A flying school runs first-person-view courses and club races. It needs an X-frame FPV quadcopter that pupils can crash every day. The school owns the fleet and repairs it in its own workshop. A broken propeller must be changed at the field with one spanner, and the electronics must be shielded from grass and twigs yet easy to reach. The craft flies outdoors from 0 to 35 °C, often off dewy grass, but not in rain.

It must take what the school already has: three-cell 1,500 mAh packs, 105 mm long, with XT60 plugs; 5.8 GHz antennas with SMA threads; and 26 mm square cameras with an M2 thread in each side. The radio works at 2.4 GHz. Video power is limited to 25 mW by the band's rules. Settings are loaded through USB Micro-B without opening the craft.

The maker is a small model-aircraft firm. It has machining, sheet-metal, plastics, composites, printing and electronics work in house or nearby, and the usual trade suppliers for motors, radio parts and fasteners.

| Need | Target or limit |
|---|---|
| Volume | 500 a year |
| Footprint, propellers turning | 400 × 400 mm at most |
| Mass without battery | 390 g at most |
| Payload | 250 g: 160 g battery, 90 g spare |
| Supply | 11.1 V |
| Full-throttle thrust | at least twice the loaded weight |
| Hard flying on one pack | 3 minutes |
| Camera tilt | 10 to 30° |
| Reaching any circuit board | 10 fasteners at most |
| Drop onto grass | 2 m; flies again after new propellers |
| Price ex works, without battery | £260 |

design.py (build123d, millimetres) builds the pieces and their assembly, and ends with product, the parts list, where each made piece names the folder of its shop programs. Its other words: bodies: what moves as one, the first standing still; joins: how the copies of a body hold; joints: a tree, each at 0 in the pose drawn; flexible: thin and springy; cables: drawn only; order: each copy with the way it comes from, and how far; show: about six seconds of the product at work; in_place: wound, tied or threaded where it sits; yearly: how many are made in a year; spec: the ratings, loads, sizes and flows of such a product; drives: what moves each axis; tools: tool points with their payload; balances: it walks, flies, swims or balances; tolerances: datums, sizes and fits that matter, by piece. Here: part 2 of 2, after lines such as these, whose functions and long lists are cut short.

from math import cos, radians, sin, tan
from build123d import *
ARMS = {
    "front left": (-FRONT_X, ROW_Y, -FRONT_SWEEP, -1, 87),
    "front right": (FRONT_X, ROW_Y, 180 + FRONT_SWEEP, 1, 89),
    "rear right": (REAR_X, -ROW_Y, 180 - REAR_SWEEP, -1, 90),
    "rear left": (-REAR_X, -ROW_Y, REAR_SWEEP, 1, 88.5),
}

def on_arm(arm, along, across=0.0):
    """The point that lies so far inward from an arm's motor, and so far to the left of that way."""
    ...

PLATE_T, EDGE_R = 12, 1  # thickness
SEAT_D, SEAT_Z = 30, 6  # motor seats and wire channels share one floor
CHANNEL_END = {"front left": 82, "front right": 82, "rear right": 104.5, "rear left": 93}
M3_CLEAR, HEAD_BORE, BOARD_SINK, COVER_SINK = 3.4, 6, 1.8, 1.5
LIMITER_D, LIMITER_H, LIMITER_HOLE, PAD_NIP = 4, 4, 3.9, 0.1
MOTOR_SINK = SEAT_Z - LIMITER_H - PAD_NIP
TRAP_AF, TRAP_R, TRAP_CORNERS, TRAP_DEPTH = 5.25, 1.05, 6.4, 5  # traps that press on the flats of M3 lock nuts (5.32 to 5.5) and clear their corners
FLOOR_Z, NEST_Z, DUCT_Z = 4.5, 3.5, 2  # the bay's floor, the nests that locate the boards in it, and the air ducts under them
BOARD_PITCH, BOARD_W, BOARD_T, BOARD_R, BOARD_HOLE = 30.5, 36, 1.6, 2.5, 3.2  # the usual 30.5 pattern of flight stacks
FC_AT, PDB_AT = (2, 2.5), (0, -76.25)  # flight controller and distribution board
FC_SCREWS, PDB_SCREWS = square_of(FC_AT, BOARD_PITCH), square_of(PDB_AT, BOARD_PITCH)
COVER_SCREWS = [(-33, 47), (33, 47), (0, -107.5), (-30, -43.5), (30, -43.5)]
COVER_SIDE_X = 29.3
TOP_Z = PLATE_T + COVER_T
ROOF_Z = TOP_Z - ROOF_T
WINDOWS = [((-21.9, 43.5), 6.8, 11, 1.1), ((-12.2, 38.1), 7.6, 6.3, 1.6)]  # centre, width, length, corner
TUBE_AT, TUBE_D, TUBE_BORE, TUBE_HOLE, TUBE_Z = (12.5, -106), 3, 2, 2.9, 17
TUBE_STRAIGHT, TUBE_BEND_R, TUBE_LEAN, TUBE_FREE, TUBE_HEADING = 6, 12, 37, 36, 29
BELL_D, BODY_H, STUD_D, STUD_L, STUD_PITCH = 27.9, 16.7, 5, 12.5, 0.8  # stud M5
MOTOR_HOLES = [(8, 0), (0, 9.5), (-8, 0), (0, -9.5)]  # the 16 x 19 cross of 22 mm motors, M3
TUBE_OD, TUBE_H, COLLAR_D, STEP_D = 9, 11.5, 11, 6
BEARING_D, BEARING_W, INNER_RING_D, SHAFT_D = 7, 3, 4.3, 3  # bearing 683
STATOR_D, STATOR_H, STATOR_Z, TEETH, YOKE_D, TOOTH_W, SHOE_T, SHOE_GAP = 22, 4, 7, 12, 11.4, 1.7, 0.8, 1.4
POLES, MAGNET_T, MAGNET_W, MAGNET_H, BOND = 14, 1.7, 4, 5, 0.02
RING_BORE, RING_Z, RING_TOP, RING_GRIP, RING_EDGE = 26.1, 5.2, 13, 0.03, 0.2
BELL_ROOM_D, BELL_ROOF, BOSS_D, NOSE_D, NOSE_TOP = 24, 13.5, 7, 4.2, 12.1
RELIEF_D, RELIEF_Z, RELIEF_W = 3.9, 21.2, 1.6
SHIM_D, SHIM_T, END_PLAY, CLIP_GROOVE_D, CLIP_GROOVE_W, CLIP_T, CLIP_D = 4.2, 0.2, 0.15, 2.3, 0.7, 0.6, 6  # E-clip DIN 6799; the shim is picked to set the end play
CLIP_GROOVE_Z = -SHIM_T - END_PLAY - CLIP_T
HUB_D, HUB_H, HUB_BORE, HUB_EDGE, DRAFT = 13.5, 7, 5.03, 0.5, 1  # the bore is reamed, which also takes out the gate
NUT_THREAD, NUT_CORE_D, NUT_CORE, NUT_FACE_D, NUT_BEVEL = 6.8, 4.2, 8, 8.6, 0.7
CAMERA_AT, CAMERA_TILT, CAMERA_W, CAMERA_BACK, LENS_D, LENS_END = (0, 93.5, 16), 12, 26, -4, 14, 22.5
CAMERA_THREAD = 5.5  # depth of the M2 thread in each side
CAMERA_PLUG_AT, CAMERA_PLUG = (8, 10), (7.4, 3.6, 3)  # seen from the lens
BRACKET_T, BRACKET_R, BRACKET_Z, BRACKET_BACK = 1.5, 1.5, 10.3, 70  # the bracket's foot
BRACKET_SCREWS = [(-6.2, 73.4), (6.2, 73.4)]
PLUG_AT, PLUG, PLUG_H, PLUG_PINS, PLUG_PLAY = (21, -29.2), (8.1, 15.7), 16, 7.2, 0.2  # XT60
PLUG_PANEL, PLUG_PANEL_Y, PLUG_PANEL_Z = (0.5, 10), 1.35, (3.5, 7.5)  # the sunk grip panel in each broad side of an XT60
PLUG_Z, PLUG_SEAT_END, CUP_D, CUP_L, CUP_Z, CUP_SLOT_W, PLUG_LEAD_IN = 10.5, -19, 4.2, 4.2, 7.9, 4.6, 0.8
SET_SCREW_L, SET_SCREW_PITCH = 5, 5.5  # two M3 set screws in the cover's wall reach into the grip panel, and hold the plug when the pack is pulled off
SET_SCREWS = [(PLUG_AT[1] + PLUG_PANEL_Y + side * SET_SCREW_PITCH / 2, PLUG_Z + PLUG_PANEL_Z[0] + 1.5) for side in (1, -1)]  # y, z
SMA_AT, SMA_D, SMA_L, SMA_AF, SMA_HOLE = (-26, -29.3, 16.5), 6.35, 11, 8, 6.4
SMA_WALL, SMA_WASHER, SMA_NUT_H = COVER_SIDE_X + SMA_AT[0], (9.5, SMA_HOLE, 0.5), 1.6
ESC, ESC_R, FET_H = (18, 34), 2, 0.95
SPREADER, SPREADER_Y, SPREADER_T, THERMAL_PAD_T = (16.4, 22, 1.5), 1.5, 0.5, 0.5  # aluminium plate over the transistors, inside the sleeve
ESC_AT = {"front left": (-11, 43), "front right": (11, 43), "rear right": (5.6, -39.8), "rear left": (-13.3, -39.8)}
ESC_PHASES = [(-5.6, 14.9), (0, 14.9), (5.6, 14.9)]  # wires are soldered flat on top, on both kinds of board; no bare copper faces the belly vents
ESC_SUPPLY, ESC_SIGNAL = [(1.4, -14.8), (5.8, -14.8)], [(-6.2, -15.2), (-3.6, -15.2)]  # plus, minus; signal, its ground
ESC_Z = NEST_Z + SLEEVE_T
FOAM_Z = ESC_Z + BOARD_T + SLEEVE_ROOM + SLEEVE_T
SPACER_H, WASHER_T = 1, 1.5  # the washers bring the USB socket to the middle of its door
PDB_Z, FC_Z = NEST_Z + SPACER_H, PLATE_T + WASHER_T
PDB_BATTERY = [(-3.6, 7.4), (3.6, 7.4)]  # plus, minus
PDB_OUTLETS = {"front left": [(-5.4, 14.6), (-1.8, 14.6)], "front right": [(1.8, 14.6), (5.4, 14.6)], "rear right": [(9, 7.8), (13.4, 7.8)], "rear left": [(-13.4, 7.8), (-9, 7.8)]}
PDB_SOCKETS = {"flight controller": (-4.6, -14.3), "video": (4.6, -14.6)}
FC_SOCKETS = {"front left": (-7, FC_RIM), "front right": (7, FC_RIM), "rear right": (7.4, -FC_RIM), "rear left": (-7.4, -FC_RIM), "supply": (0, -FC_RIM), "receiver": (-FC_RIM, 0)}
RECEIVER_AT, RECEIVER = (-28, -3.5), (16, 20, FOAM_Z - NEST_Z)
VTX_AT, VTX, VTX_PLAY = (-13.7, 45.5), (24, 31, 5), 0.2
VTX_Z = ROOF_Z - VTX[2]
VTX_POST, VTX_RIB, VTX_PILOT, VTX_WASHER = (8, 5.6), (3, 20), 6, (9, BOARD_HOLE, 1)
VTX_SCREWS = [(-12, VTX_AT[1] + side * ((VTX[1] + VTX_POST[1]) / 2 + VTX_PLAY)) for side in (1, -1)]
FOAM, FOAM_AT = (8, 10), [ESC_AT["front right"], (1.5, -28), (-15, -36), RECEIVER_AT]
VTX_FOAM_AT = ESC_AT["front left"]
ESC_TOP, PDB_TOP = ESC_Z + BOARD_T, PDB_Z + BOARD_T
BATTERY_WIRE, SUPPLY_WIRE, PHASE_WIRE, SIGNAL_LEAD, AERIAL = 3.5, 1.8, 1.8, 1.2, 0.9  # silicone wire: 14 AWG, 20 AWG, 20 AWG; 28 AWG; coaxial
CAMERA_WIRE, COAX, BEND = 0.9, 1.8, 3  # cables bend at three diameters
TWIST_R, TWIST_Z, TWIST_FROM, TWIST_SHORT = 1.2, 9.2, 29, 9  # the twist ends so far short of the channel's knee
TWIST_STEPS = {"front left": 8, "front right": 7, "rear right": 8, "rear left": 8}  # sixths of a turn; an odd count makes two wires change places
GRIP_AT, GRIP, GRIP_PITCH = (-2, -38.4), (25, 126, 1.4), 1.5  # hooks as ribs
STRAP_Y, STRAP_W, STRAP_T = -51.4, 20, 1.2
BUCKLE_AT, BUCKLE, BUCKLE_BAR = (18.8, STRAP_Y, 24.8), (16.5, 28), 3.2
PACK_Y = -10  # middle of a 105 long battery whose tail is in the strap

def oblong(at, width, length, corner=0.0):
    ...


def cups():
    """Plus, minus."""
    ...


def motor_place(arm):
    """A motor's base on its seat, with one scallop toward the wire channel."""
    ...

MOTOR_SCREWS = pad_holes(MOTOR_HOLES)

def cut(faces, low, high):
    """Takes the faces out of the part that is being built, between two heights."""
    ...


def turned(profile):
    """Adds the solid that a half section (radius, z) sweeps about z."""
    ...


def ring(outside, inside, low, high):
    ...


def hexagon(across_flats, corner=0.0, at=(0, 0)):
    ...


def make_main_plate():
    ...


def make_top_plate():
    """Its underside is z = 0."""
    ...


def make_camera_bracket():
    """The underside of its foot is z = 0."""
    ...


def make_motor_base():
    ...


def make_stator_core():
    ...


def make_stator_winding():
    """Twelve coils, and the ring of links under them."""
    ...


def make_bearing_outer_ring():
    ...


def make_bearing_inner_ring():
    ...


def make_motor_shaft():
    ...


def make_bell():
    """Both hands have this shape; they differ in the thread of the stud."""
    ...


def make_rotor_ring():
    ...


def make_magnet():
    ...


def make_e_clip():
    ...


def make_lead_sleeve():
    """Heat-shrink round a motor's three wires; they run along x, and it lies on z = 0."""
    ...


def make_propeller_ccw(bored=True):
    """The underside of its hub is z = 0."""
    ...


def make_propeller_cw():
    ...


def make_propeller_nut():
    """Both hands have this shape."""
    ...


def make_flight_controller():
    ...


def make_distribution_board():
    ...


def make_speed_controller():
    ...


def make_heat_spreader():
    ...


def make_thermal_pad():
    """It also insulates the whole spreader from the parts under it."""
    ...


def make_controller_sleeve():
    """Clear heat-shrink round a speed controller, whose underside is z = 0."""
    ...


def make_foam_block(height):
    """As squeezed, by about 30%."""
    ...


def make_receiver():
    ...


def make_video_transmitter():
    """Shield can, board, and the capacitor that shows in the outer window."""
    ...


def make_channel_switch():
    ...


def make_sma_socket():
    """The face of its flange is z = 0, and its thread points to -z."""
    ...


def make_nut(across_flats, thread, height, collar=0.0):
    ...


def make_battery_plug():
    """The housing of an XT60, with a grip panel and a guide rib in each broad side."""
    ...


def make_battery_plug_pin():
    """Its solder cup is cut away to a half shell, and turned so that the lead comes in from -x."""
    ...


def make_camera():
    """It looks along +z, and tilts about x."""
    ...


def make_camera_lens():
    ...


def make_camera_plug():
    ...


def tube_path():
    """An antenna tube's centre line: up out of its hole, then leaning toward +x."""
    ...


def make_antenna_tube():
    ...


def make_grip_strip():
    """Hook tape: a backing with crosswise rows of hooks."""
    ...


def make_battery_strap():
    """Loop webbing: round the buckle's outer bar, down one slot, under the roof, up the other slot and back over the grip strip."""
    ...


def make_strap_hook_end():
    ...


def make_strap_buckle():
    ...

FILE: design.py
# ---------------------------------------------------------------- standard parts

def make_screw(thread, length, head, key=0.0, point=None):
    """head: its half section from the bearing face up; key: a hexagon socket, else a cross recess."""
    tip_r, tip_l = point or (0.38 * thread, 0.12 * thread)
    top = head[-1][1]
    with BuildPart() as screw:
        turned([(0, -length), (tip_r, -length), (thread / 2, tip_l - length), (thread / 2, 0), *head, (0, top)])
        recess = [hexagon(key)] if key else [oblong((0, 0), thread, thread / 4), oblong((0, 0), thread / 4, thread)]
        cut(recess, 0.4 * top, top)
    return screw.part


CAP_HEAD_M2 = [(1.9, 0), (1.9, 1.8), (1.75, 2)]
BUTTON_HEAD_M3 = [(2.85, 0), (2.85, 0.25), (2.6, 0.66), (2, 1.25), (1.3, 1.65)]
PAN_HEAD = [(2.75, 0), (2.75, 1.4), (2.4, 2), (1.8, 2.4)]


def make_set_screw():
    """M3; its top face is z = 0."""
    with BuildPart() as screw:
        turned([(0, -SET_SCREW_L), (1.15, -SET_SCREW_L), (1.5, 0.36 - SET_SCREW_L), (1.5, 0), (0, 0)])
        cut([hexagon(1.5)], -2, 0)
    return screw.part


def make_washer(outside, inside, thick):
    with BuildPart() as washer:
        ring(outside, inside, 0, thick)
    return washer.part


# ---------------------------------------------------------------- wiring

# The corners of each cable's run under the cover. Pairs are plus, minus; a phase wire has the number of its pad first
PHASE_RUNS = {
    "front left": [
        (2, [(-32.5, 54.5, 11), (-20, 62, 10), (-6.5, 66.5, 6.5)]),
        (0, [(-31, 56.5, 11.5), (-22.5, 65.5, 10), (-18.5, 61, 6.5)]),
        (1, [(-33, 56.5, 8.5), (-21.5, 65, 7.5), (-13.5, 65.5, 6.5)])],
    "rear right": [
        (0, [(30.5, -19.5, 11), (14, -18, 11), (2, -17, 7)]),
        (2, [(30.5, -19, 8), (19, -18, 7.5), (12.5, -19, 6.5)]),
        (1, [(30, -20.5, 9.5), (16, -18.5, 9), (7.5, -18.5, 7)])],
    "rear left": [
        (2, [(-39.5, -28.5, 10.5), (-27.5, -29, 10.5), (-15, -18, 10), (-9, -18.5, 6.5)]),
        (1, [(-39, -27, 8.5), (-28, -26.5, 7.5), (-22, -17, 11.5), (-14.5, -18, 7)]),
        (0, [(-39.5, -29, 6.5), (-27.5, -28.5, 9.5), (-28, -15.5, 12), (-16, -15, 6.5)])],
}
PHASE_RUNS["front right"] = [(2 - pad, [(-x, y, z) for x, y, z in way]) for pad, way in PHASE_RUNS["front left"]]
BATTERY_RUNS = ([(12, -25, 9.5), (4.5, -43.5, 14.5), (-3, -60, 11)], [(8.5, -31.5, 10.5), (8, -47.5, 10.5), (5.5, -60, 12)])
SUPPLY_RUNS = {
    "front left": ([(-6.5, -55, 9.5), (-9, -40, 9.5), (-7.5, -16, 11), (-8.5, 21, 6.5)], [(-3.5, -55, 9.5), (-7, -40, 8.5), (-7, -16, 9), (-5.5, 21, 6.5)]),
    "front right": ([(2.5, -55, 9.5), (-5, -37.5, 8.5), (-5, -14, 8.5), (9, 21, 6.5)], [(5, -56, 9), (-3.5, -36, 9.5), (-3.5, -18, 10.5), (13.5, 22.5, 6.5)]),
    "rear right": ([(7.5, -62, 9.5), (7.5, -57.5, 6.5)], [(10.5, -62, 9.5), (10, -57, 6)]),
    "rear left": ([(-11, -61.5, 9.5), (-11, -57, 6)], [(-9.5, -62, 10), (-9, -57, 6)]),
}
THROTTLE_RUNS = {
    "front left": [(-5, 24.5, 16), (-6.5, 25.5, 11.5), (-12.5, 23.5, 8.5), (-15, 24.5, 7)],
    "front right": [(9, 25, 17), (3, 25, 14.5), (2.5, 21, 11), (4.5, 22, 6.5)],
    "rear right": [(9.5, -22, 16.5), (7.5, -40, 16.5), (1, -56, 15), (0.5, -60, 12), (0.5, -59.5, 7.5)],
    "rear left": [(-5.5, -22, 16.5), (-9, -41.5, 15.5), (-18, -54.5, 16.5), (-20.5, -62, 12), (-20, -60.5, 7)],
}
FIVE_VOLT_RUN = [(-4.5, -90, 15), (-4.5, -45, 16.5), (-5, -24.5, 15), (1.5, -19.5, 16.5)]
# The video supply lead comes away with the cover, so it lies on top of the flight controller and the other leads: it is plugged in with the cover held beside the bay
VIDEO_SUPPLY_RUN = [(5, -90, 15), (11.5, -45, 16.5), (12.5, -20, 18.7), (12.5, -11, 18.7), (1, 20, 18.7), (-3.5, 27, 16.5), (-4, 31, 16.5)]
RECEIVER_RUN = [(-32, 4, FOAM_Z), (-31, 4, 15), (-21.5, 3, 17)]
CAMERA_RUN = [(-8, 83.5, 23.5), (-8, 81, 18.5), (-7.5, 74.5, 16.5), (-6, 68, 16.5), (-5, 60, 16.5)]
COAX_RUN = [(-20, 31, 16.5), (-20, 20, 17), (-20, 2, 18.5), (-17.5, -13, 18), (-12, -22, 17), (-13.5, -29, 16.5)]
AERIAL_RUNS = {
    -1: [(-23.2, -11.5, FOAM_Z), (-23, -12, 10.5), (-22, -31.5, 14.5), (-21, -70, 14), (-17, -91.5, 13.5), (-13.5, -100.5, 12.5)],
    1: [(-21.8, -11.5, FOAM_Z), (-21.5, -12.5, 11.5), (-21, -30, 13.5), (-20, -70, 15), (-15, -95.5, 14), (10, -98, 12.5)],
}
AERIAL_TIP = [(1.2, 0.8, 1.7), (2.4, 5, 3.5), (2.8, 19, 3.5)]  # the right aerial stands out of its tube
POLE_COLOURS = ("red rubber", "black rubber")


def lead(diameter, finish, *corners):
    """A cable on the frame along these corners, each of them rounded to its least bend."""
    corners, radius = [Vector(c) for c in corners], BEND * diameter
    ways = [(b - a).normalized() for a, b in zip(corners, corners[1:])]
    through = [(corners[0], ways[0])]
    for corner, before, after in zip(corners[1:], ways, ways[1:]):
        half = radians(before.get_angle(after)) / 2
        crown = corner + (after - before).normalized() * radius * (1 / cos(half) - 1), (before + after).normalized()
        first, last = (corner - before * radius * tan(half), before), (corner + after * radius * tan(half), after)
        through += [first, crown, last] if half > radians(20) else [first, last] if half > radians(2) else [crown]
    through.append((corners[-1], ways[-1]))
    return {"d": diameter, "finish": finish, "through": [["frame", [round(v, 3) for v in at], [round(v, 3) for v in way]] for at, way in through]}


def on_board(board_at, pad, z):
    return board_at[0] + pad[0], board_at[1] + pad[1], z


def phase_wires(arm):
    """Three wires: side by side out of the motor, twisted along the channel, then fanned out to the speed controller.

    Taken anticlockwise round the stator, they meet the pads in rising order on a clockwise motor, and in falling order on an anticlockwise one.
    """
    side = 1 if ARMS[arm][0] > 0 else -1
    first, last, steps, wires = TWIST_FROM, CHANNEL_END[arm] - TWIST_SHORT, TWIST_STEPS[arm], []
    for k, (pad, way) in enumerate(PHASE_RUNS[arm]):
        turns = [radians(90 + 120 * k + 60 * (n - steps)) for n in range(steps + 1)]
        lane = round(cos(turns[0]))
        points = [(*on_arm(arm, along, side * lane * (PHASE_WIRE + 0.1)), SEAT_Z + z) for along, z in ((9, 4), (15, 2), (21, 1.9))]
        for n, turn in enumerate(turns):
            points.append((*on_arm(arm, first + (last - first) * n / steps, side * TWIST_R * cos(turn)), TWIST_Z + TWIST_R * sin(turn)))
        wires.append(lead(PHASE_WIRE, "black plastic", *points, *way, on_board(ESC_AT[arm], ESC_PHASES[pad], ESC_TOP + PHASE_WIRE / 2)))
    return wires


def supply_wires():
    # battery plug to distribution board
    wires = [lead(BATTERY_WIRE, colour, (*cup, CUP_Z), *way, on_board(PDB_AT, pad, PDB_TOP + BATTERY_WIRE / 2))
             for cup, way, pad, colour in zip(cups(), BATTERY_RUNS, PDB_BATTERY, POLE_COLOURS)]
    # distribution board to speed controllers: short links behind, and under the flight controller to the front
    for arm, outlets in PDB_OUTLETS.items():
        for outlet, way, inlet, colour in zip(outlets, SUPPLY_RUNS[arm], ESC_SUPPLY, POLE_COLOURS):
            wires.append(lead(SUPPLY_WIRE, colour, on_board(PDB_AT, outlet, PDB_TOP + SUPPLY_WIRE / 2), *way, on_board(ESC_AT[arm], inlet, ESC_TOP + SUPPLY_WIRE / 2)))
    return wires


def signal_leads():
    def socket(name):
        """The mouth of a socket on the flight controller."""
        x, y = FC_SOCKETS[name]
        reach = BOARD_W / 2 / max(abs(x), abs(y))
        return on_board(FC_AT, (x * reach, y) if abs(x) > abs(y) else (x, y * reach), FC_Z + BOARD_T + 1.4)

    # throttle and its ground, a twin lead
    between_pads = [(a + b) / 2 for a, b in zip(*ESC_SIGNAL)]
    leads = [lead(SIGNAL_LEAD, "white plastic", socket(arm), *way, on_board(ESC_AT[arm], between_pads, ESC_TOP + SIGNAL_LEAD / 2)) for arm, way in THROTTLE_RUNS.items()]
    # 5 V and battery sense to the flight controller; filtered 11.1 V to the video transmitter
    leads.append(lead(SIGNAL_LEAD, "red plastic", on_board(PDB_AT, PDB_SOCKETS["flight controller"], PDB_TOP + 4), *FIVE_VOLT_RUN, socket("supply")))
    leads.append(lead(SIGNAL_LEAD, "red plastic", on_board(PDB_AT, PDB_SOCKETS["video"], PDB_TOP + 4), *VIDEO_SUPPLY_RUN))
    # receiver: 5 V, ground and serial data both ways; its four-way plug and the three-way supply plug fit only their own sockets
    leads.append(lead(SIGNAL_LEAD, "orange plastic", *RECEIVER_RUN, socket("receiver")))
    # camera: supply, video and ground to the video transmitter
    plug = (Location(CAMERA_AT, (CAMERA_TILT - 90, 0, 180)) * Pos(*CAMERA_PLUG_AT, CAMERA_BACK - CAMERA_PLUG[2])).position
    for shift, colour in ((-1.3, "red plastic"), (0, "yellow plastic"), (1.3, "black plastic")):
        leads.append(lead(CAMERA_WIRE, colour, *[(x + shift, y, z) for x, y, z in (plug, *CAMERA_RUN)]))
    # coaxial lead to the SMA socket
    leads.append(lead(COAX, "#b98a62 plastic", *COAX_RUN, (SMA_AT[0] + 6, *SMA_AT[1:])))
    # the receiver's two aerials run along the left wall and up their tubes
    for side, way in AERIAL_RUNS.items():
        in_tube = [(tube_place(side) * Pos(tube_path() @ share)).position for share in (0.16, 0.24, 1)]
        tip = [in_tube[-1] + step for step in AERIAL_TIP] if side > 0 else []
        leads.append(lead(AERIAL, "light grey plastic", *way, (side * TUBE_AT[0], TUBE_AT[1], PLATE_T + 0.8), *in_tube, *tip))
    return leads


def tube_place(side):
    return Location((side * TUBE_AT[0], TUBE_AT[1], TUBE_Z), (0, 0, 90 - side * (90 - TUBE_HEADING)))


def wiring():
    return [wire for arm in ARMS for wire in phase_wires(arm)] + supply_wires() + signal_leads()


if __name__ == "__main__":
    main_plate, top_plate, bracket = make_main_plate(), make_top_plate(), make_camera_bracket()
    base, core, winding, shaft, bell, rotor_ring, magnet = (make_motor_base(), make_stator_core(), make_stator_winding(), make_motor_shaft(), make_bell(),
                                                            make_rotor_ring(), make_magnet())
    outer_ring, inner_ring, e_clip, shim = make_bearing_outer_ring(), make_bearing_inner_ring(), make_e_clip(), make_washer(SHIM_D, SHAFT_D + 0.05, SHIM_T)
    propeller_cw, propeller_ccw, propeller_nut, lead_sleeve = make_propeller_cw(), make_propeller_ccw(), make_propeller_nut(), make_lead_sleeve()
    speed_controller, controller_sleeve, foam_block = make_speed_controller(), make_controller_sleeve(), make_foam_block(ROOF_Z - FOAM_Z)
    motor_screw, camera_screw = make_screw(3, 8, BUTTON_HEAD_M3, 2), make_screw(2, 6, CAP_HEAD_M2, 1.5)
    cover_screw, board_screw = make_screw(3, 20, BUTTON_HEAD_M3, 2), make_screw(3, 10, BUTTON_HEAD_M3, 2)
    tapping_screw, transmitter_screw = (make_screw(2.9, length, PAN_HEAD, point=(0.3, 2.3)) for length in (9.5, 6.5))
    set_screw, limiter, wide_washer = make_set_screw(), make_washer(LIMITER_D, BOARD_HOLE, LIMITER_H), make_washer(*VTX_WASHER)
    spreader, thermal_pad = make_heat_spreader(), make_thermal_pad()
    lock_nut = make_nut(5.5, 3, 2.4, 1.6)
    spacer, washer = make_washer(6, BOARD_HOLE, SPACER_H), make_washer(7, BOARD_HOLE, WASHER_T)
    plug_pin, antenna_tube = make_battery_plug_pin(), make_antenna_tube()

    over = Rot(180, 0, 0)
    stators = [motor_place(arm) for arm in ARMS]
    rotors = [Location((x, y, SEAT_Z), (0, 0, blades)) for x, y, _, _, blades in ARMS.values()]
    clockwise, anticlockwise = rotors[0::2], rotors[1::2]
    bearings = (Pos(0, 0, 0), Pos(0, 0, TUBE_H - BEARING_W))
    camera_place = Location(CAMERA_AT, (CAMERA_TILT - 90, 0, 180))
    sma_place = Pos(SMA_AT) * Rot(0, 90, 0) * Rot(0, 0, 90)

    assembly = Compound(children=[
        Pos(0, 0, 0) * main_plate,  # Main plate-1
        Pos(0, 0, PLATE_T) * top_plate,  # Top plate-1
        *[Pos(*at, TOP_Z - COVER_SINK) * cover_screw for at in COVER_SCREWS[:3]],  # Cover screw
        *[Pos(*at, TOP_Z - COVER_SINK) * cover_screw for at in COVER_SCREWS[3:]],  # Black cover screw
        *[Pos(*at, TRAP_DEPTH) * over * lock_nut for at in COVER_SCREWS],  # Cover nut
        *[place * base for place in stators],  # Motor base
        *[place * core for place in stators],  # Stator core
        *[place * winding for place in stators],  # Stator winding
        *[place * seat * outer_ring for place in stators for seat in bearings],  # Bearing outer ring
        *[place * seat * inner_ring for place in rotors for seat in bearings],  # Bearing inner ring
        *[place * shaft for place in rotors],  # Motor shaft
        *[place * bell for place in clockwise],  # Bell CW
        *[place * bell for place in anticlockwise],  # Bell CCW
        *[place * rotor_ring for place in rotors],  # Rotor ring
        *[place * Rot(0, 0, k * 360 / POLES) * magnet for place in rotors for k in range(POLES)],  # Magnet
        *[place * Pos(0, 0, CLIP_GROOVE_Z + CLIP_T) * shim for place in rotors],  # Shim
        *[place * Pos(0, 0, CLIP_GROOVE_Z) * e_clip for place in rotors],  # Shaft clip
        *[Pos(*at, SEAT_Z - LIMITER_H) * limiter for at in MOTOR_SCREWS],  # Motor spacer
        *[Pos(*at, MOTOR_SINK) * over * motor_screw for at in MOTOR_SCREWS],  # Motor screw
        *[Location((*on_arm(arm, SEAT_D / 2 + 0.3), SEAT_Z), (0, 0, ARMS[arm][2])) * lead_sleeve for arm in ARMS],  # Lead sleeve
        *[place * Pos(0, 0, BODY_H) * propeller_cw for place in clockwise],  # Propeller CW
        *[place * Pos(0, 0, BODY_H) * propeller_ccw for place in anticlockwise],  # Propeller CCW
        *[place * Pos(0, 0, BODY_H + HUB_H) * propeller_nut for place in clockwise],  # Left hand nut
        *[place * Pos(0, 0, BODY_H + HUB_H) * propeller_nut for place in anticlockwise],  # Right hand nut
        Pos(*PDB_AT, PDB_Z) * make_distribution_board(),  # Distribution board-1
        *[Pos(*at, BOARD_SINK) * over * board_screw for at in PDB_SCREWS],  # Board screw
        *[Pos(*at, NEST_Z) * spacer for at in PDB_SCREWS],  # Board spacer
        *[Pos(*at, PDB_Z + BOARD_T) * lock_nut for at in PDB_SCREWS],  # Board nut
        *[Pos(*at, ESC_Z) * speed_controller for at in ESC_AT.values()],  # Speed controller
        *[Pos(x, y + SPREADER_Y, ESC_TOP + FET_H) * thermal_pad for x, y in ESC_AT.values()],  # Thermal pad
        *[Pos(x, y + SPREADER_Y, ESC_TOP + FET_H + THERMAL_PAD_T) * spreader for x, y in ESC_AT.values()],  # Heat spreader
        *[Pos(*at, ESC_Z) * controller_sleeve for at in ESC_AT.values()],  # Controller sleeve
        *[Pos(*at, FOAM_Z) * foam_block for at in FOAM_AT],  # Foam block
        Pos(*VTX_FOAM_AT, FOAM_Z) * make_foam_block(VTX_Z - FOAM_Z),  # Transmitter foam-1
        Pos(*FC_AT, FC_Z) * make_flight_controller(),  # Flight controller-1
        *[Pos(*at, PLATE_T) * washer for at in FC_SCREWS],  # Nylon washer
        *[Pos(*at, FC_Z + BOARD_T) * tapping_screw for at in FC_SCREWS],  # Tapping screw
        *[Pos(*at, BRACKET_Z + BRACKET_T) * tapping_screw for at in BRACKET_SCREWS],  # Tapping screw
        Pos(*RECEIVER_AT, NEST_Z) * make_receiver(),  # Receiver-1
        Pos(*VTX_AT, VTX_Z) * make_video_transmitter(),  # Video transmitter-1
        Pos(*WINDOWS[1][0], VTX_Z + VTX[2]) * make_channel_switch(),  # Channel switch-1
        *[Pos(*at, VTX_Z) * over * wide_washer for at in VTX_SCREWS],  # Transmitter washer
        *[Pos(*at, VTX_Z - VTX_WASHER[2]) * over * transmitter_screw for at in VTX_SCREWS],  # Transmitter screw
        sma_place * make_sma_socket(),  # SMA socket-1
        sma_place * Pos(0, 0, -SMA_WALL) * over * make_washer(*SMA_WASHER),  # SMA washer-1
        sma_place * Pos(0, 0, -SMA_WALL - SMA_WASHER[2]) * over * make_nut(SMA_AF, SMA_D, SMA_NUT_H),  # SMA nut-1
        Pos(*PLUG_AT, PLUG_Z) * make_battery_plug(),  # Battery plug-1
        *[Pos(*at, PLUG_Z) * plug_pin for at in cups()],  # Battery plug pin
        *[Pos(PLUG_AT[0] + PLUG[0] / 2 - PLUG_PANEL[0] + SET_SCREW_L, y, z) * Rot(0, 90, 0) * set_screw for y, z in SET_SCREWS],  # Plug set screw
        Pos(0, 0, BRACKET_Z) * bracket,  # Camera bracket-1
        camera_place * make_camera(),  # Camera-1
        camera_place * make_camera_lens(),  # Camera lens-1
        camera_place * make_camera_plug(),  # Camera plug-1
        *[Pos(side * (CAMERA_W / 2 + BRACKET_T), *CAMERA_AT[1:]) * Rot(0, side * 90, 0) * camera_screw for side in (1, -1)],  # Camera screw
        *[tube_place(side) * antenna_tube for side in (1, -1)],  # Antenna tube
        Pos(*GRIP_AT, TOP_Z) * make_grip_strip(),  # Grip strip-1
        Pos(0, STRAP_Y, 0) * make_battery_strap(),  # Battery strap-1
        Pos(0, 0, 0) * make_strap_hook_end(),  # Strap hook end-1
        Pos(BUCKLE_AT) * make_strap_buckle(),  # Strap buckle-1
    ])


# ---------------------------------------------------------------- product

def copies(piece, first, last=None):
    return [f"{piece}-{k}" for k in range(first, (last or first) + 1)]


def handed(k, clockwise, anticlockwise):
    """The copy for motor k (1 to 4) of a piece that comes in two hands."""
    return f"{clockwise if k % 2 else anticlockwise}-{(k + 1) // 2}"


def put(pieces, way, travel):
    return {"put": [pieces] if isinstance(pieces, str) else pieces, "from": list(way), "travel": travel}


def thread(male, diameter, pitch, start, end, **more):
    return {"male": male, "d": diameter, "pitch": pitch, "from": list(start), "to": list(end), **more}


UP, DOWN = (0, 0, 1), (0, 0, -1)
YELLOW, ORANGE = "#f0d818 plastic", "#e2622a plastic"
STATOR = "wound stator 2204, 12 teeth, 2300 rpm/V, 11.1 V 12 A"
CAMERA = "FPV camera 26 x 26, 600 TVL, M12 lens, 12 V 70 mA"
TRANSMITTER = "video transmitter 5.8 GHz 25 mW, 12 V 100 mA"
STRAP = "hook and loop battery strap 20 x 200 with buckle"
XT60 = "XT60 battery plug, male, 60 A"
SPIGOT_Z = (TUBE_H + RING_TOP) / 2
STUD = ((0, 0, RELIEF_Z + RELIEF_W), (0, 0, BODY_H + STUD_L))

bodies, joins, joints, drives, motor_steps = {"frame": []}, [], [], [], []
for k, (name, (x, y, _, sense, blade_heading)) in enumerate(ARMS.items(), 1):
    bell_k, propeller_k, nut_k = handed(k, "Bell CW", "Bell CCW"), handed(k, "Propeller CW", "Propeller CCW"), handed(k, "Left hand nut", "Right hand nut")
    base_k, core_k, winding_k, shaft_k, ring_k, shim_k, clip_k = (f"{piece}-{k}" for piece in ("Motor base", "Stator core", "Stator winding", "Motor shaft", "Rotor ring", "Shim", "Shaft clip"))
    outers, inners = copies("Bearing outer ring", 2 * k - 1, 2 * k), copies("Bearing inner ring", 2 * k - 1, 2 * k)
    magnets = copies("Magnet", POLES * (k - 1) + 1, POLES * k)
    bodies[f"{name} rotor"] = [bell_k, shaft_k, ring_k, shim_k, clip_k, propeller_k, nut_k, *inners, *magnets]
    joins += [[shaft_k, bell_k, "press"], [core_k, base_k, "glue"], [clip_k, shaft_k, "snap"], *[[m, ring_k, "glue"] for m in magnets],
              [ring_k, bell_k, "press"], *[[outer, base_k, "press"] for outer in outers],  # both also take retaining compound
              *[[inner, shaft_k, "press"] for inner in inners]]  # a light press, 0.008 tight at most: h5 in the bearing's undersize bore
    joints.append({"name": name, "type": "hinge", "on": "frame", "moves": f"{name} rotor", "at": [x, y, SEAT_Z + TUBE_H / 2], "axis": [0, 0, sense]})
    # 4.15 mN m/A: 20,000 rpm at the rated torque. The propeller takes the peak torque (12 A) at about 17,500 rpm, and gives about 4.8 N there.
    drives.append({"joint": name, "by": [core_k, ring_k], "rated": 0.04, "peak": 0.05, "speed": 120000})
    # No press force crosses the balls. The upper bearing goes onto the bare shaft by its inner ring, under a hollow punch that bottoms on the shaft's end.
    # That spindle goes into the base under a punch on shaft and outer ring, while a flat anvil backs the flange and both rings of the lower bearing.
    # The bell goes on last, with the anvil under the shaft's lower end and the base hanging free.
    motor_steps += [
        {"group": f"{name} spindle", "steps": [{"put": [shaft_k]}, put([outers[1], inners[1]], UP, 9)]},
        {"group": f"{name} bell", "steps": [{"put": [bell_k]}, put(ring_k, DOWN, 20), put(magnets, DOWN, 20)]},
        {"group": f"{name} motor", "steps": [
            {"put": [base_k]}, put([outers[0], inners[0]], DOWN, 6), put(f"@{name} spindle", UP, 15), put([core_k, winding_k], UP, 12),
            put(f"@{name} bell", UP, 20), put(shim_k, DOWN, 5), put(clip_k, (-cos(radians(blade_heading)), -sin(radians(blade_heading)), 0), 6)]},
        put(f"@{name} motor", UP, 15),
    ]

product = {
    "name": "X-frame FPV quadcopter",
    "yearly": 500,
    "pieces": {
        "Main plate": {"folder": "main_plate", "material": "HDPE", "finish": YELLOW},
        "Top plate": {"folder": "top_plate", "material": "HDPE", "finish": YELLOW,
                      "threads": [thread(False, 3, 0.5, (COVER_SIDE_X, y, z - PLATE_T), (PLUG_AT[0] + PLUG[0] / 2 + PLUG_PLAY, y, z - PLATE_T)) for y, z in SET_SCREWS]},
        "Heat spreader": {"folder": "heat_spreader", "material": "aluminium 5052-H32", "finish": "aluminium"},
        "Camera bracket": {"folder": "camera_bracket", "material": "aluminium 5052-H32", "finish": "black anodised"},
        "Motor base": {"folder": "motor_base", "material": "aluminium 6061-T6", "finish": "black anodised"},
        # The threads of Bell CW and Left hand nut are cut left-handed; "threads" gives no hand
        "Bell CW": {"folder": "bell_cw", "material": "aluminium 6061-T6", "finish": "black anodised", "threads": [thread(True, STUD_D, STUD_PITCH, *STUD)]},
        "Bell CCW": {"folder": "bell_ccw", "material": "aluminium 6061-T6", "finish": "black anodised", "threads": [thread(True, STUD_D, STUD_PITCH, *STUD)]},
        "Rotor ring": {"folder": "rotor_ring", "material": "mild steel S235", "finish": "black paint"},
        "Motor shaft": {"folder": "motor_shaft", "material": "stainless steel 420", "finish": "stainless steel"},
        "Propeller CW": {"folder": "propeller_cw", "material": "PA6-GF30", "finish": ORANGE},
        "Propeller CCW": {"folder": "propeller_ccw", "material": "PA6-GF30", "finish": ORANGE},
        "Left hand nut": {"folder": "nut_left", "material": "aluminium 6061-T6", "finish": "black anodised",
                          "threads": [thread(False, STUD_D, STUD_PITCH, (0, 0, 0), (0, 0, NUT_THREAD))]},
        "Right hand nut": {"folder": "nut_right", "material": "aluminium 6061-T6", "finish": "polished aluminium",
                           "threads": [thread(False, STUD_D, STUD_PITCH, (0, 0, 0), (0, 0, NUT_THREAD))]},
        "Distribution board": {"folder": "distribution_board", "material": "FR4", "finish": "black plastic"},
        "Speed controller": {"folder": "speed_controller", "material": "FR4", "finish": "green plastic"},
        "Flight controller": {"folder": "flight_controller", "material": "FR4", "finish": "black plastic"},
        "Stator core": {"bought": STATOR, "material": "electrical steel M270-35A", "finish": "green paint", "grams": 5.3},
        "Stator winding": {"bought": STATOR, "material": "copper", "finish": "copper", "grams": 3},
        "Magnet": {"bought": "neodymium arc magnet N45SH 4 x 5 x 1.7, nickel plated", "material": "neodymium", "finish": "chrome", "grams": 0.25},
        "Bearing outer ring": {"bought": "BEARING 683"},
        "Bearing inner ring": {"bought": "BEARING 683"},
        "Shim": {"bought": "brass shim 3 x 4.2 x 0.2", "material": "brass C260", "finish": "brass", "grams": 0.01},
        "Shaft clip": {"bought": "DIN6799 2.3"},
        "Motor screw": {"bought": "ISO7380 M3x8", "finish": "zinc steel"},  # fitted with medium thread lock
        "Motor spacer": {"bought": "stainless spacer 3.2 x 4 x 4", "material": "stainless steel 304", "finish": "stainless steel", "grams": 0.14},  # length 0/-0.1
        "Lead sleeve": {"bought": "heat-shrink sleeve 6 x 6", "material": "rubber", "finish": "black rubber", "grams": 0.1},
        "Cover screw": {"bought": "ISO7380 M3x20", "finish": "stainless steel"},
        "Black cover screw": {"bought": "ISO7380 M3x20", "finish": "blackened steel"},
        "Cover nut": {"bought": "ISO10511 M3"},
        "Board screw": {"bought": "ISO7380 M3x10", "finish": "zinc steel"},
        "Board nut": {"bought": "ISO10511 M3"},
        "Board spacer": {"bought": "nylon spacer 3.2 x 6 x 1", "material": "PA6", "finish": "black plastic", "grams": 0.03},
        "Nylon washer": {"bought": "nylon washer 3.2 x 7 x 1.5", "material": "PA6", "finish": "white plastic", "grams": 0.05},
        "Tapping screw": {"bought": "TAPPING 2.9x9.5"},
        "Transmitter screw": {"bought": "TAPPING 2.9x6.5"},
        "Transmitter washer": {"bought": "nylon washer 3.2 x 9 x 1", "material": "PA6", "finish": "white plastic", "grams": 0.06},
        "Plug set screw": {"bought": "ISO4026 M3x5", "finish": "blackened steel"},
        "Thermal pad": {"bought": "self-adhesive insulating thermal pad 16.4 x 22 x 0.5", "material": "silicone", "finish": "light grey rubber", "grams": 0.4},
        "Controller sleeve": {"bought": "clear adhesive-lined heat-shrink sleeve 18 x 35", "material": "PVC", "finish": "clear", "grams": 0.5, "flexible": True},
        "Foam block": {"bought": "self-adhesive foam block 8 x 10 x 17", "material": "foam", "finish": "dark grey foam", "grams": 0.1},
        "Transmitter foam": {"bought": "self-adhesive foam block 8 x 10 x 10", "material": "foam", "finish": "dark grey foam", "grams": 0.1},
        "Receiver": {"bought": "radio receiver 2.4 GHz, serial output, two aerials, 5 V 60 mA", "material": "ABS", "finish": "black plastic", "grams": 4},
        "Video transmitter": {"bought": TRANSMITTER, "material": "FR4", "finish": "dark grey plastic", "grams": 7},
        "Channel switch": {"bought": TRANSMITTER, "material": "PA6", "finish": "light grey plastic", "grams": 0.2},
        "SMA socket": {"bought": "SMA bulkhead socket, 11 long, on a coaxial lead", "material": "brass C360", "finish": "gold", "grams": 3.4,
                       "threads": [thread(True, SMA_D, 0.706, (0, 0, 0), (0, 0, 0.5 - SMA_L))]},
        "SMA washer": {"bought": "toothed lock washer 6.4 x 9.5 x 0.5", "material": "phosphor bronze", "finish": "gold", "grams": 0.15},

        "SMA nut": {"bought": "SMA panel nut 1/4-36", "material": "brass C360", "finish": "gold", "grams": 0.4, "threads": [thread(False, SMA_D, 0.706, (0, 0, 0), (0, 0, SMA_NUT_H))]},
        "Battery plug": {"bought": XT60, "material": "PA6", "finish": "#e0a020 plastic", "grams": 1.4},
        "Battery plug pin": {"bought": XT60, "material": "brass C360", "finish": "gold", "grams": 1.2},
        "Camera": {"bought": CAMERA, "material": "ABS", "finish": "black plastic", "grams": 12,
                   "threads": [thread(False, 2, 0.4, (side * CAMERA_W / 2, 0, 0), (side * (CAMERA_W / 2 - CAMERA_THREAD), 0, 0)) for side in (1, -1)]},
        "Camera lens": {"bought": CAMERA, "material": "glass", "finish": "clear", "grams": 0.2},
        "Camera plug": {"bought": CAMERA, "material": "PA6", "finish": "white plastic", "grams": 0.1},
        "Camera screw": {"bought": "ISO4762 M2x6", "finish": "blackened steel"},
        "Antenna tube": {"bought": "antenna tube 3 x 2 x 50, heat-formed, with a bead", "material": "PP", "finish": "clear", "grams": 0.2, "flexible": True},
        "Grip strip": {"bought": "self-adhesive hook tape 25 x 126", "material": "fabric", "finish": "#23272e fabric", "grams": 1.5},
        "Battery strap": {"bought": STRAP, "material": "fabric", "finish": "#c8cf45 fabric", "grams": 1.8},
        "Strap hook end": {"bought": STRAP, "material": "fabric", "finish": "#23272e fabric", "grams": 0.7},
        "Strap buckle": {"bought": STRAP, "material": "acetal (POM)", "finish": "black plastic", "grams": 0.9},
    },
    "bodies": bodies,
    "joins": joins + [
        *[[f"Controller sleeve-{k}", f"Speed controller-{k}", "glue"] for k in range(1, 5)],  # the sleeve's hot-melt lining, which also keeps the wet off the joints
        *[[f"Controller sleeve-{k}", f"Heat spreader-{k}", "glue"] for k in range(1, 5)],
        *[[f"Thermal pad-{k}", f"Heat spreader-{k}", "glue"] for k in range(1, 5)],
        *[[f"Foam block-{k}", under, "glue"] for k, under in enumerate([*copies("Controller sleeve", 2, 4), "Receiver-1"], 1)],
        ["Transmitter foam-1", "Controller sleeve-1", "glue"],
        *[[nut, "Main plate-1", "press"] for nut in copies("Cover nut", 1, 5)], *[[spacer, "Main plate-1", "press"] for spacer in copies("Motor spacer", 1, 16)],
        ["Grip strip-1", "Top plate-1", "glue"], *[[tube, "Top plate-1", "snap"] for tube in copies("Antenna tube", 1, 2)],
    ],
    "joints": joints,
    "drives": drives,
    "tools": [{"on": "Top plate-1", "at": [0, PACK_Y, TOP_Z], "payload_kg": 0.25}],  # the battery, and 90 g to spare
    "tolerances": {
        "Motor base": {"general": "ISO 2768-fH", "datums": [[MOTOR_HOLES[0][0] + 3, 0, 0], [0, 0, BEARING_W / 2]],
                       "features": [{"at": [0, 0, z], "size": "H6", "ra": 0.8} for z in (BEARING_W / 2, TUBE_H - BEARING_W / 2)]
                       + [{"at": [TUBE_OD / 2, 0, STATOR_Z + STATOR_H / 2], "size": "h7"}]},
        "Motor shaft": {"features": [{"at": [SHAFT_D / 2, 0, TUBE_H / 2], "size": "h5", "ra": 0.4}]},
        "Rotor ring": {"features": [{"at": [RING_BORE / 2, 0, SPIGOT_Z], "size": "JS6"}]},
        **{bell: {"features": [{"at": [0, (RING_BORE + RING_GRIP) / 2, SPIGOT_Z], "size": "js6"}, {"at": [0, 0, BELL_ROOF], "size": "H6"}]} for bell in ("Bell CW", "Bell CCW")},
    },
    "balances": True,
    # Rails: 11.1 V, about 8 A in the hover, from the pilot's three-cell pack at the XT60 (60 A) by 14 AWG to the distribution board (60 A).
    #   At full throttle a charged pack (12.6 V, 30 milliohms) sags to 11.1 V and gives 51 A, 12.9 A a motor; it is empty after about 110 s of that.
    #   As on all such craft this path has no fuse, and pulling that plug is the stop; the flight controller watches the pack's voltage.
    #   Each motor: three 20 AWG phase wires from its speed controller (15 A); no brake or encoder, the idle phase gives the rotor's place.
    #   Each speed controller: 11.1 V by a 20 AWG pair from the distribution board, throttle by a twin lead from the flight controller.
    #   It loses 0.4 W in the hover and 1.8 W at full throttle, which its spreader and planes give to the bay and to the duct over the belly vents.
    #   One whole pack at full throttle warms it by less than 50 K; it is not made to carry that current without end, as from a bench supply.
    #   5 V, 3 A at most, from the distribution board's converter to the flight controller (gyro on its own 3.3 V) and on to the receiver.
    #   11.1 V fused and filtered, 0.2 A, to the video transmitter and on to the camera. The radio's arming switch and its failsafe cut all four drives.
    # A signal lead of two to four cores, ground among them, is drawn as one cable and without its JST plug (SH; GH for the video supply)
    "cables": wiring(),
    "order": [
        {"put": ["Main plate-1"]}, put(copies("Cover nut", 1, 5), DOWN, 6), put(copies("Motor spacer", 1, 16), UP, 6),
        *motor_steps,
        put(copies("Motor screw", 1, 16), DOWN, 12),
        put(copies("Lead sleeve", 1, 4), UP, 8),  # shrunk onto a motor's wires beforehand, and laid in with them
        put(copies("Board screw", 1, 4), DOWN, 12), put(copies("Board spacer", 1, 4), UP, 12), put("Distribution board-1", UP, 10), put(copies("Board nut", 1, 4), UP, 8),
        # On the bench each speed controller is soldered to its motor's wires and its pigtails, then sleeved; all drop in from above.
        # Pigtails and battery leads are then soldered to the distribution board, from above too.
        *[step for k in range(1, 5) for step in (
            {"group": f"spreader {k}", "steps": [{"put": [f"Heat spreader-{k}"]}, put(f"Thermal pad-{k}", DOWN, 5)]},
            {"group": f"speed controller {k}", "steps": [{"put": [f"Speed controller-{k}"]}, put(f"@spreader {k}", UP, 5), put(f"Controller sleeve-{k}", (0, 1, 0), 40)]},
            put(f"@speed controller {k}", UP, 10))],
        put("Receiver-1", UP, 10), put([*copies("Foam block", 1, 4), "Transmitter foam-1"], UP, 10),
        put(copies("Nylon washer", 1, 4), UP, 5), put("Flight controller-1", UP, 5), put(copies("Tapping screw", 1, 4), UP, 12),
        put(["Battery plug-1", *copies("Battery plug pin", 1, 2)], UP, 8),
        put("Camera bracket-1", UP, 5), put(copies("Tapping screw", 5, 6), UP, 12),
        put(["Camera-1", "Camera lens-1", "Camera plug-1"], UP, 20), put("Camera screw-1", (1, 0, 0), 6), put("Camera screw-2", (-1, 0, 0), 6),
        {"group": "cover", "steps": [
            {"put": ["Top plate-1"]}, {"put": ["SMA socket-1"], "path": [[SMA_L + 0.5, 0, 0], [0, 0, -12]]}, put("SMA washer-1", (-1, 0, 0), 9), put("SMA nut-1", (-1, 0, 0), 9),
            put(["Video transmitter-1", "Channel switch-1"], DOWN, 10), put(copies("Transmitter washer", 1, 2), DOWN, 5), put(copies("Transmitter screw", 1, 2), DOWN, 8),
            put("Grip strip-1", UP, 5),
            put(copies("Antenna tube", 1, 2), UP, 8), put("Strap buckle-1", UP, 8), {"put": ["Battery strap-1", "Strap hook end-1"], "in_place": "threaded"}]},
        put("@cover", UP, 25),
        put(copies("Cover screw", 1, 3) + copies("Black cover screw", 1, 2), UP, 22), put(copies("Plug set screw", 1, 2), (1, 0, 0), 6),
        put(copies("Propeller CW", 1, 2) + copies("Propeller CCW", 1, 2), UP, 15), put(copies("Left hand nut", 1, 2) + copies("Right hand nut", 1, 2), UP, 8),
    ],
    "show": [
        {"move": {name: 360 for name in ARMS}, "seconds": 1.5},
        {"move": {name: 1800 for name in ARMS}, "seconds": 1.5, "steady": True},
        {"move": {name: 3600 + 360 * arm[3] for name, arm in ARMS.items()}, "seconds": 1.5, "steady": True},
        {"move": {name: 5400 + 360 * arm[3] for name, arm in ARMS.items()}, "seconds": 1.5, "steady": True},
    ],
    "spec": {"grams": 390, "volts": 11.1},
}
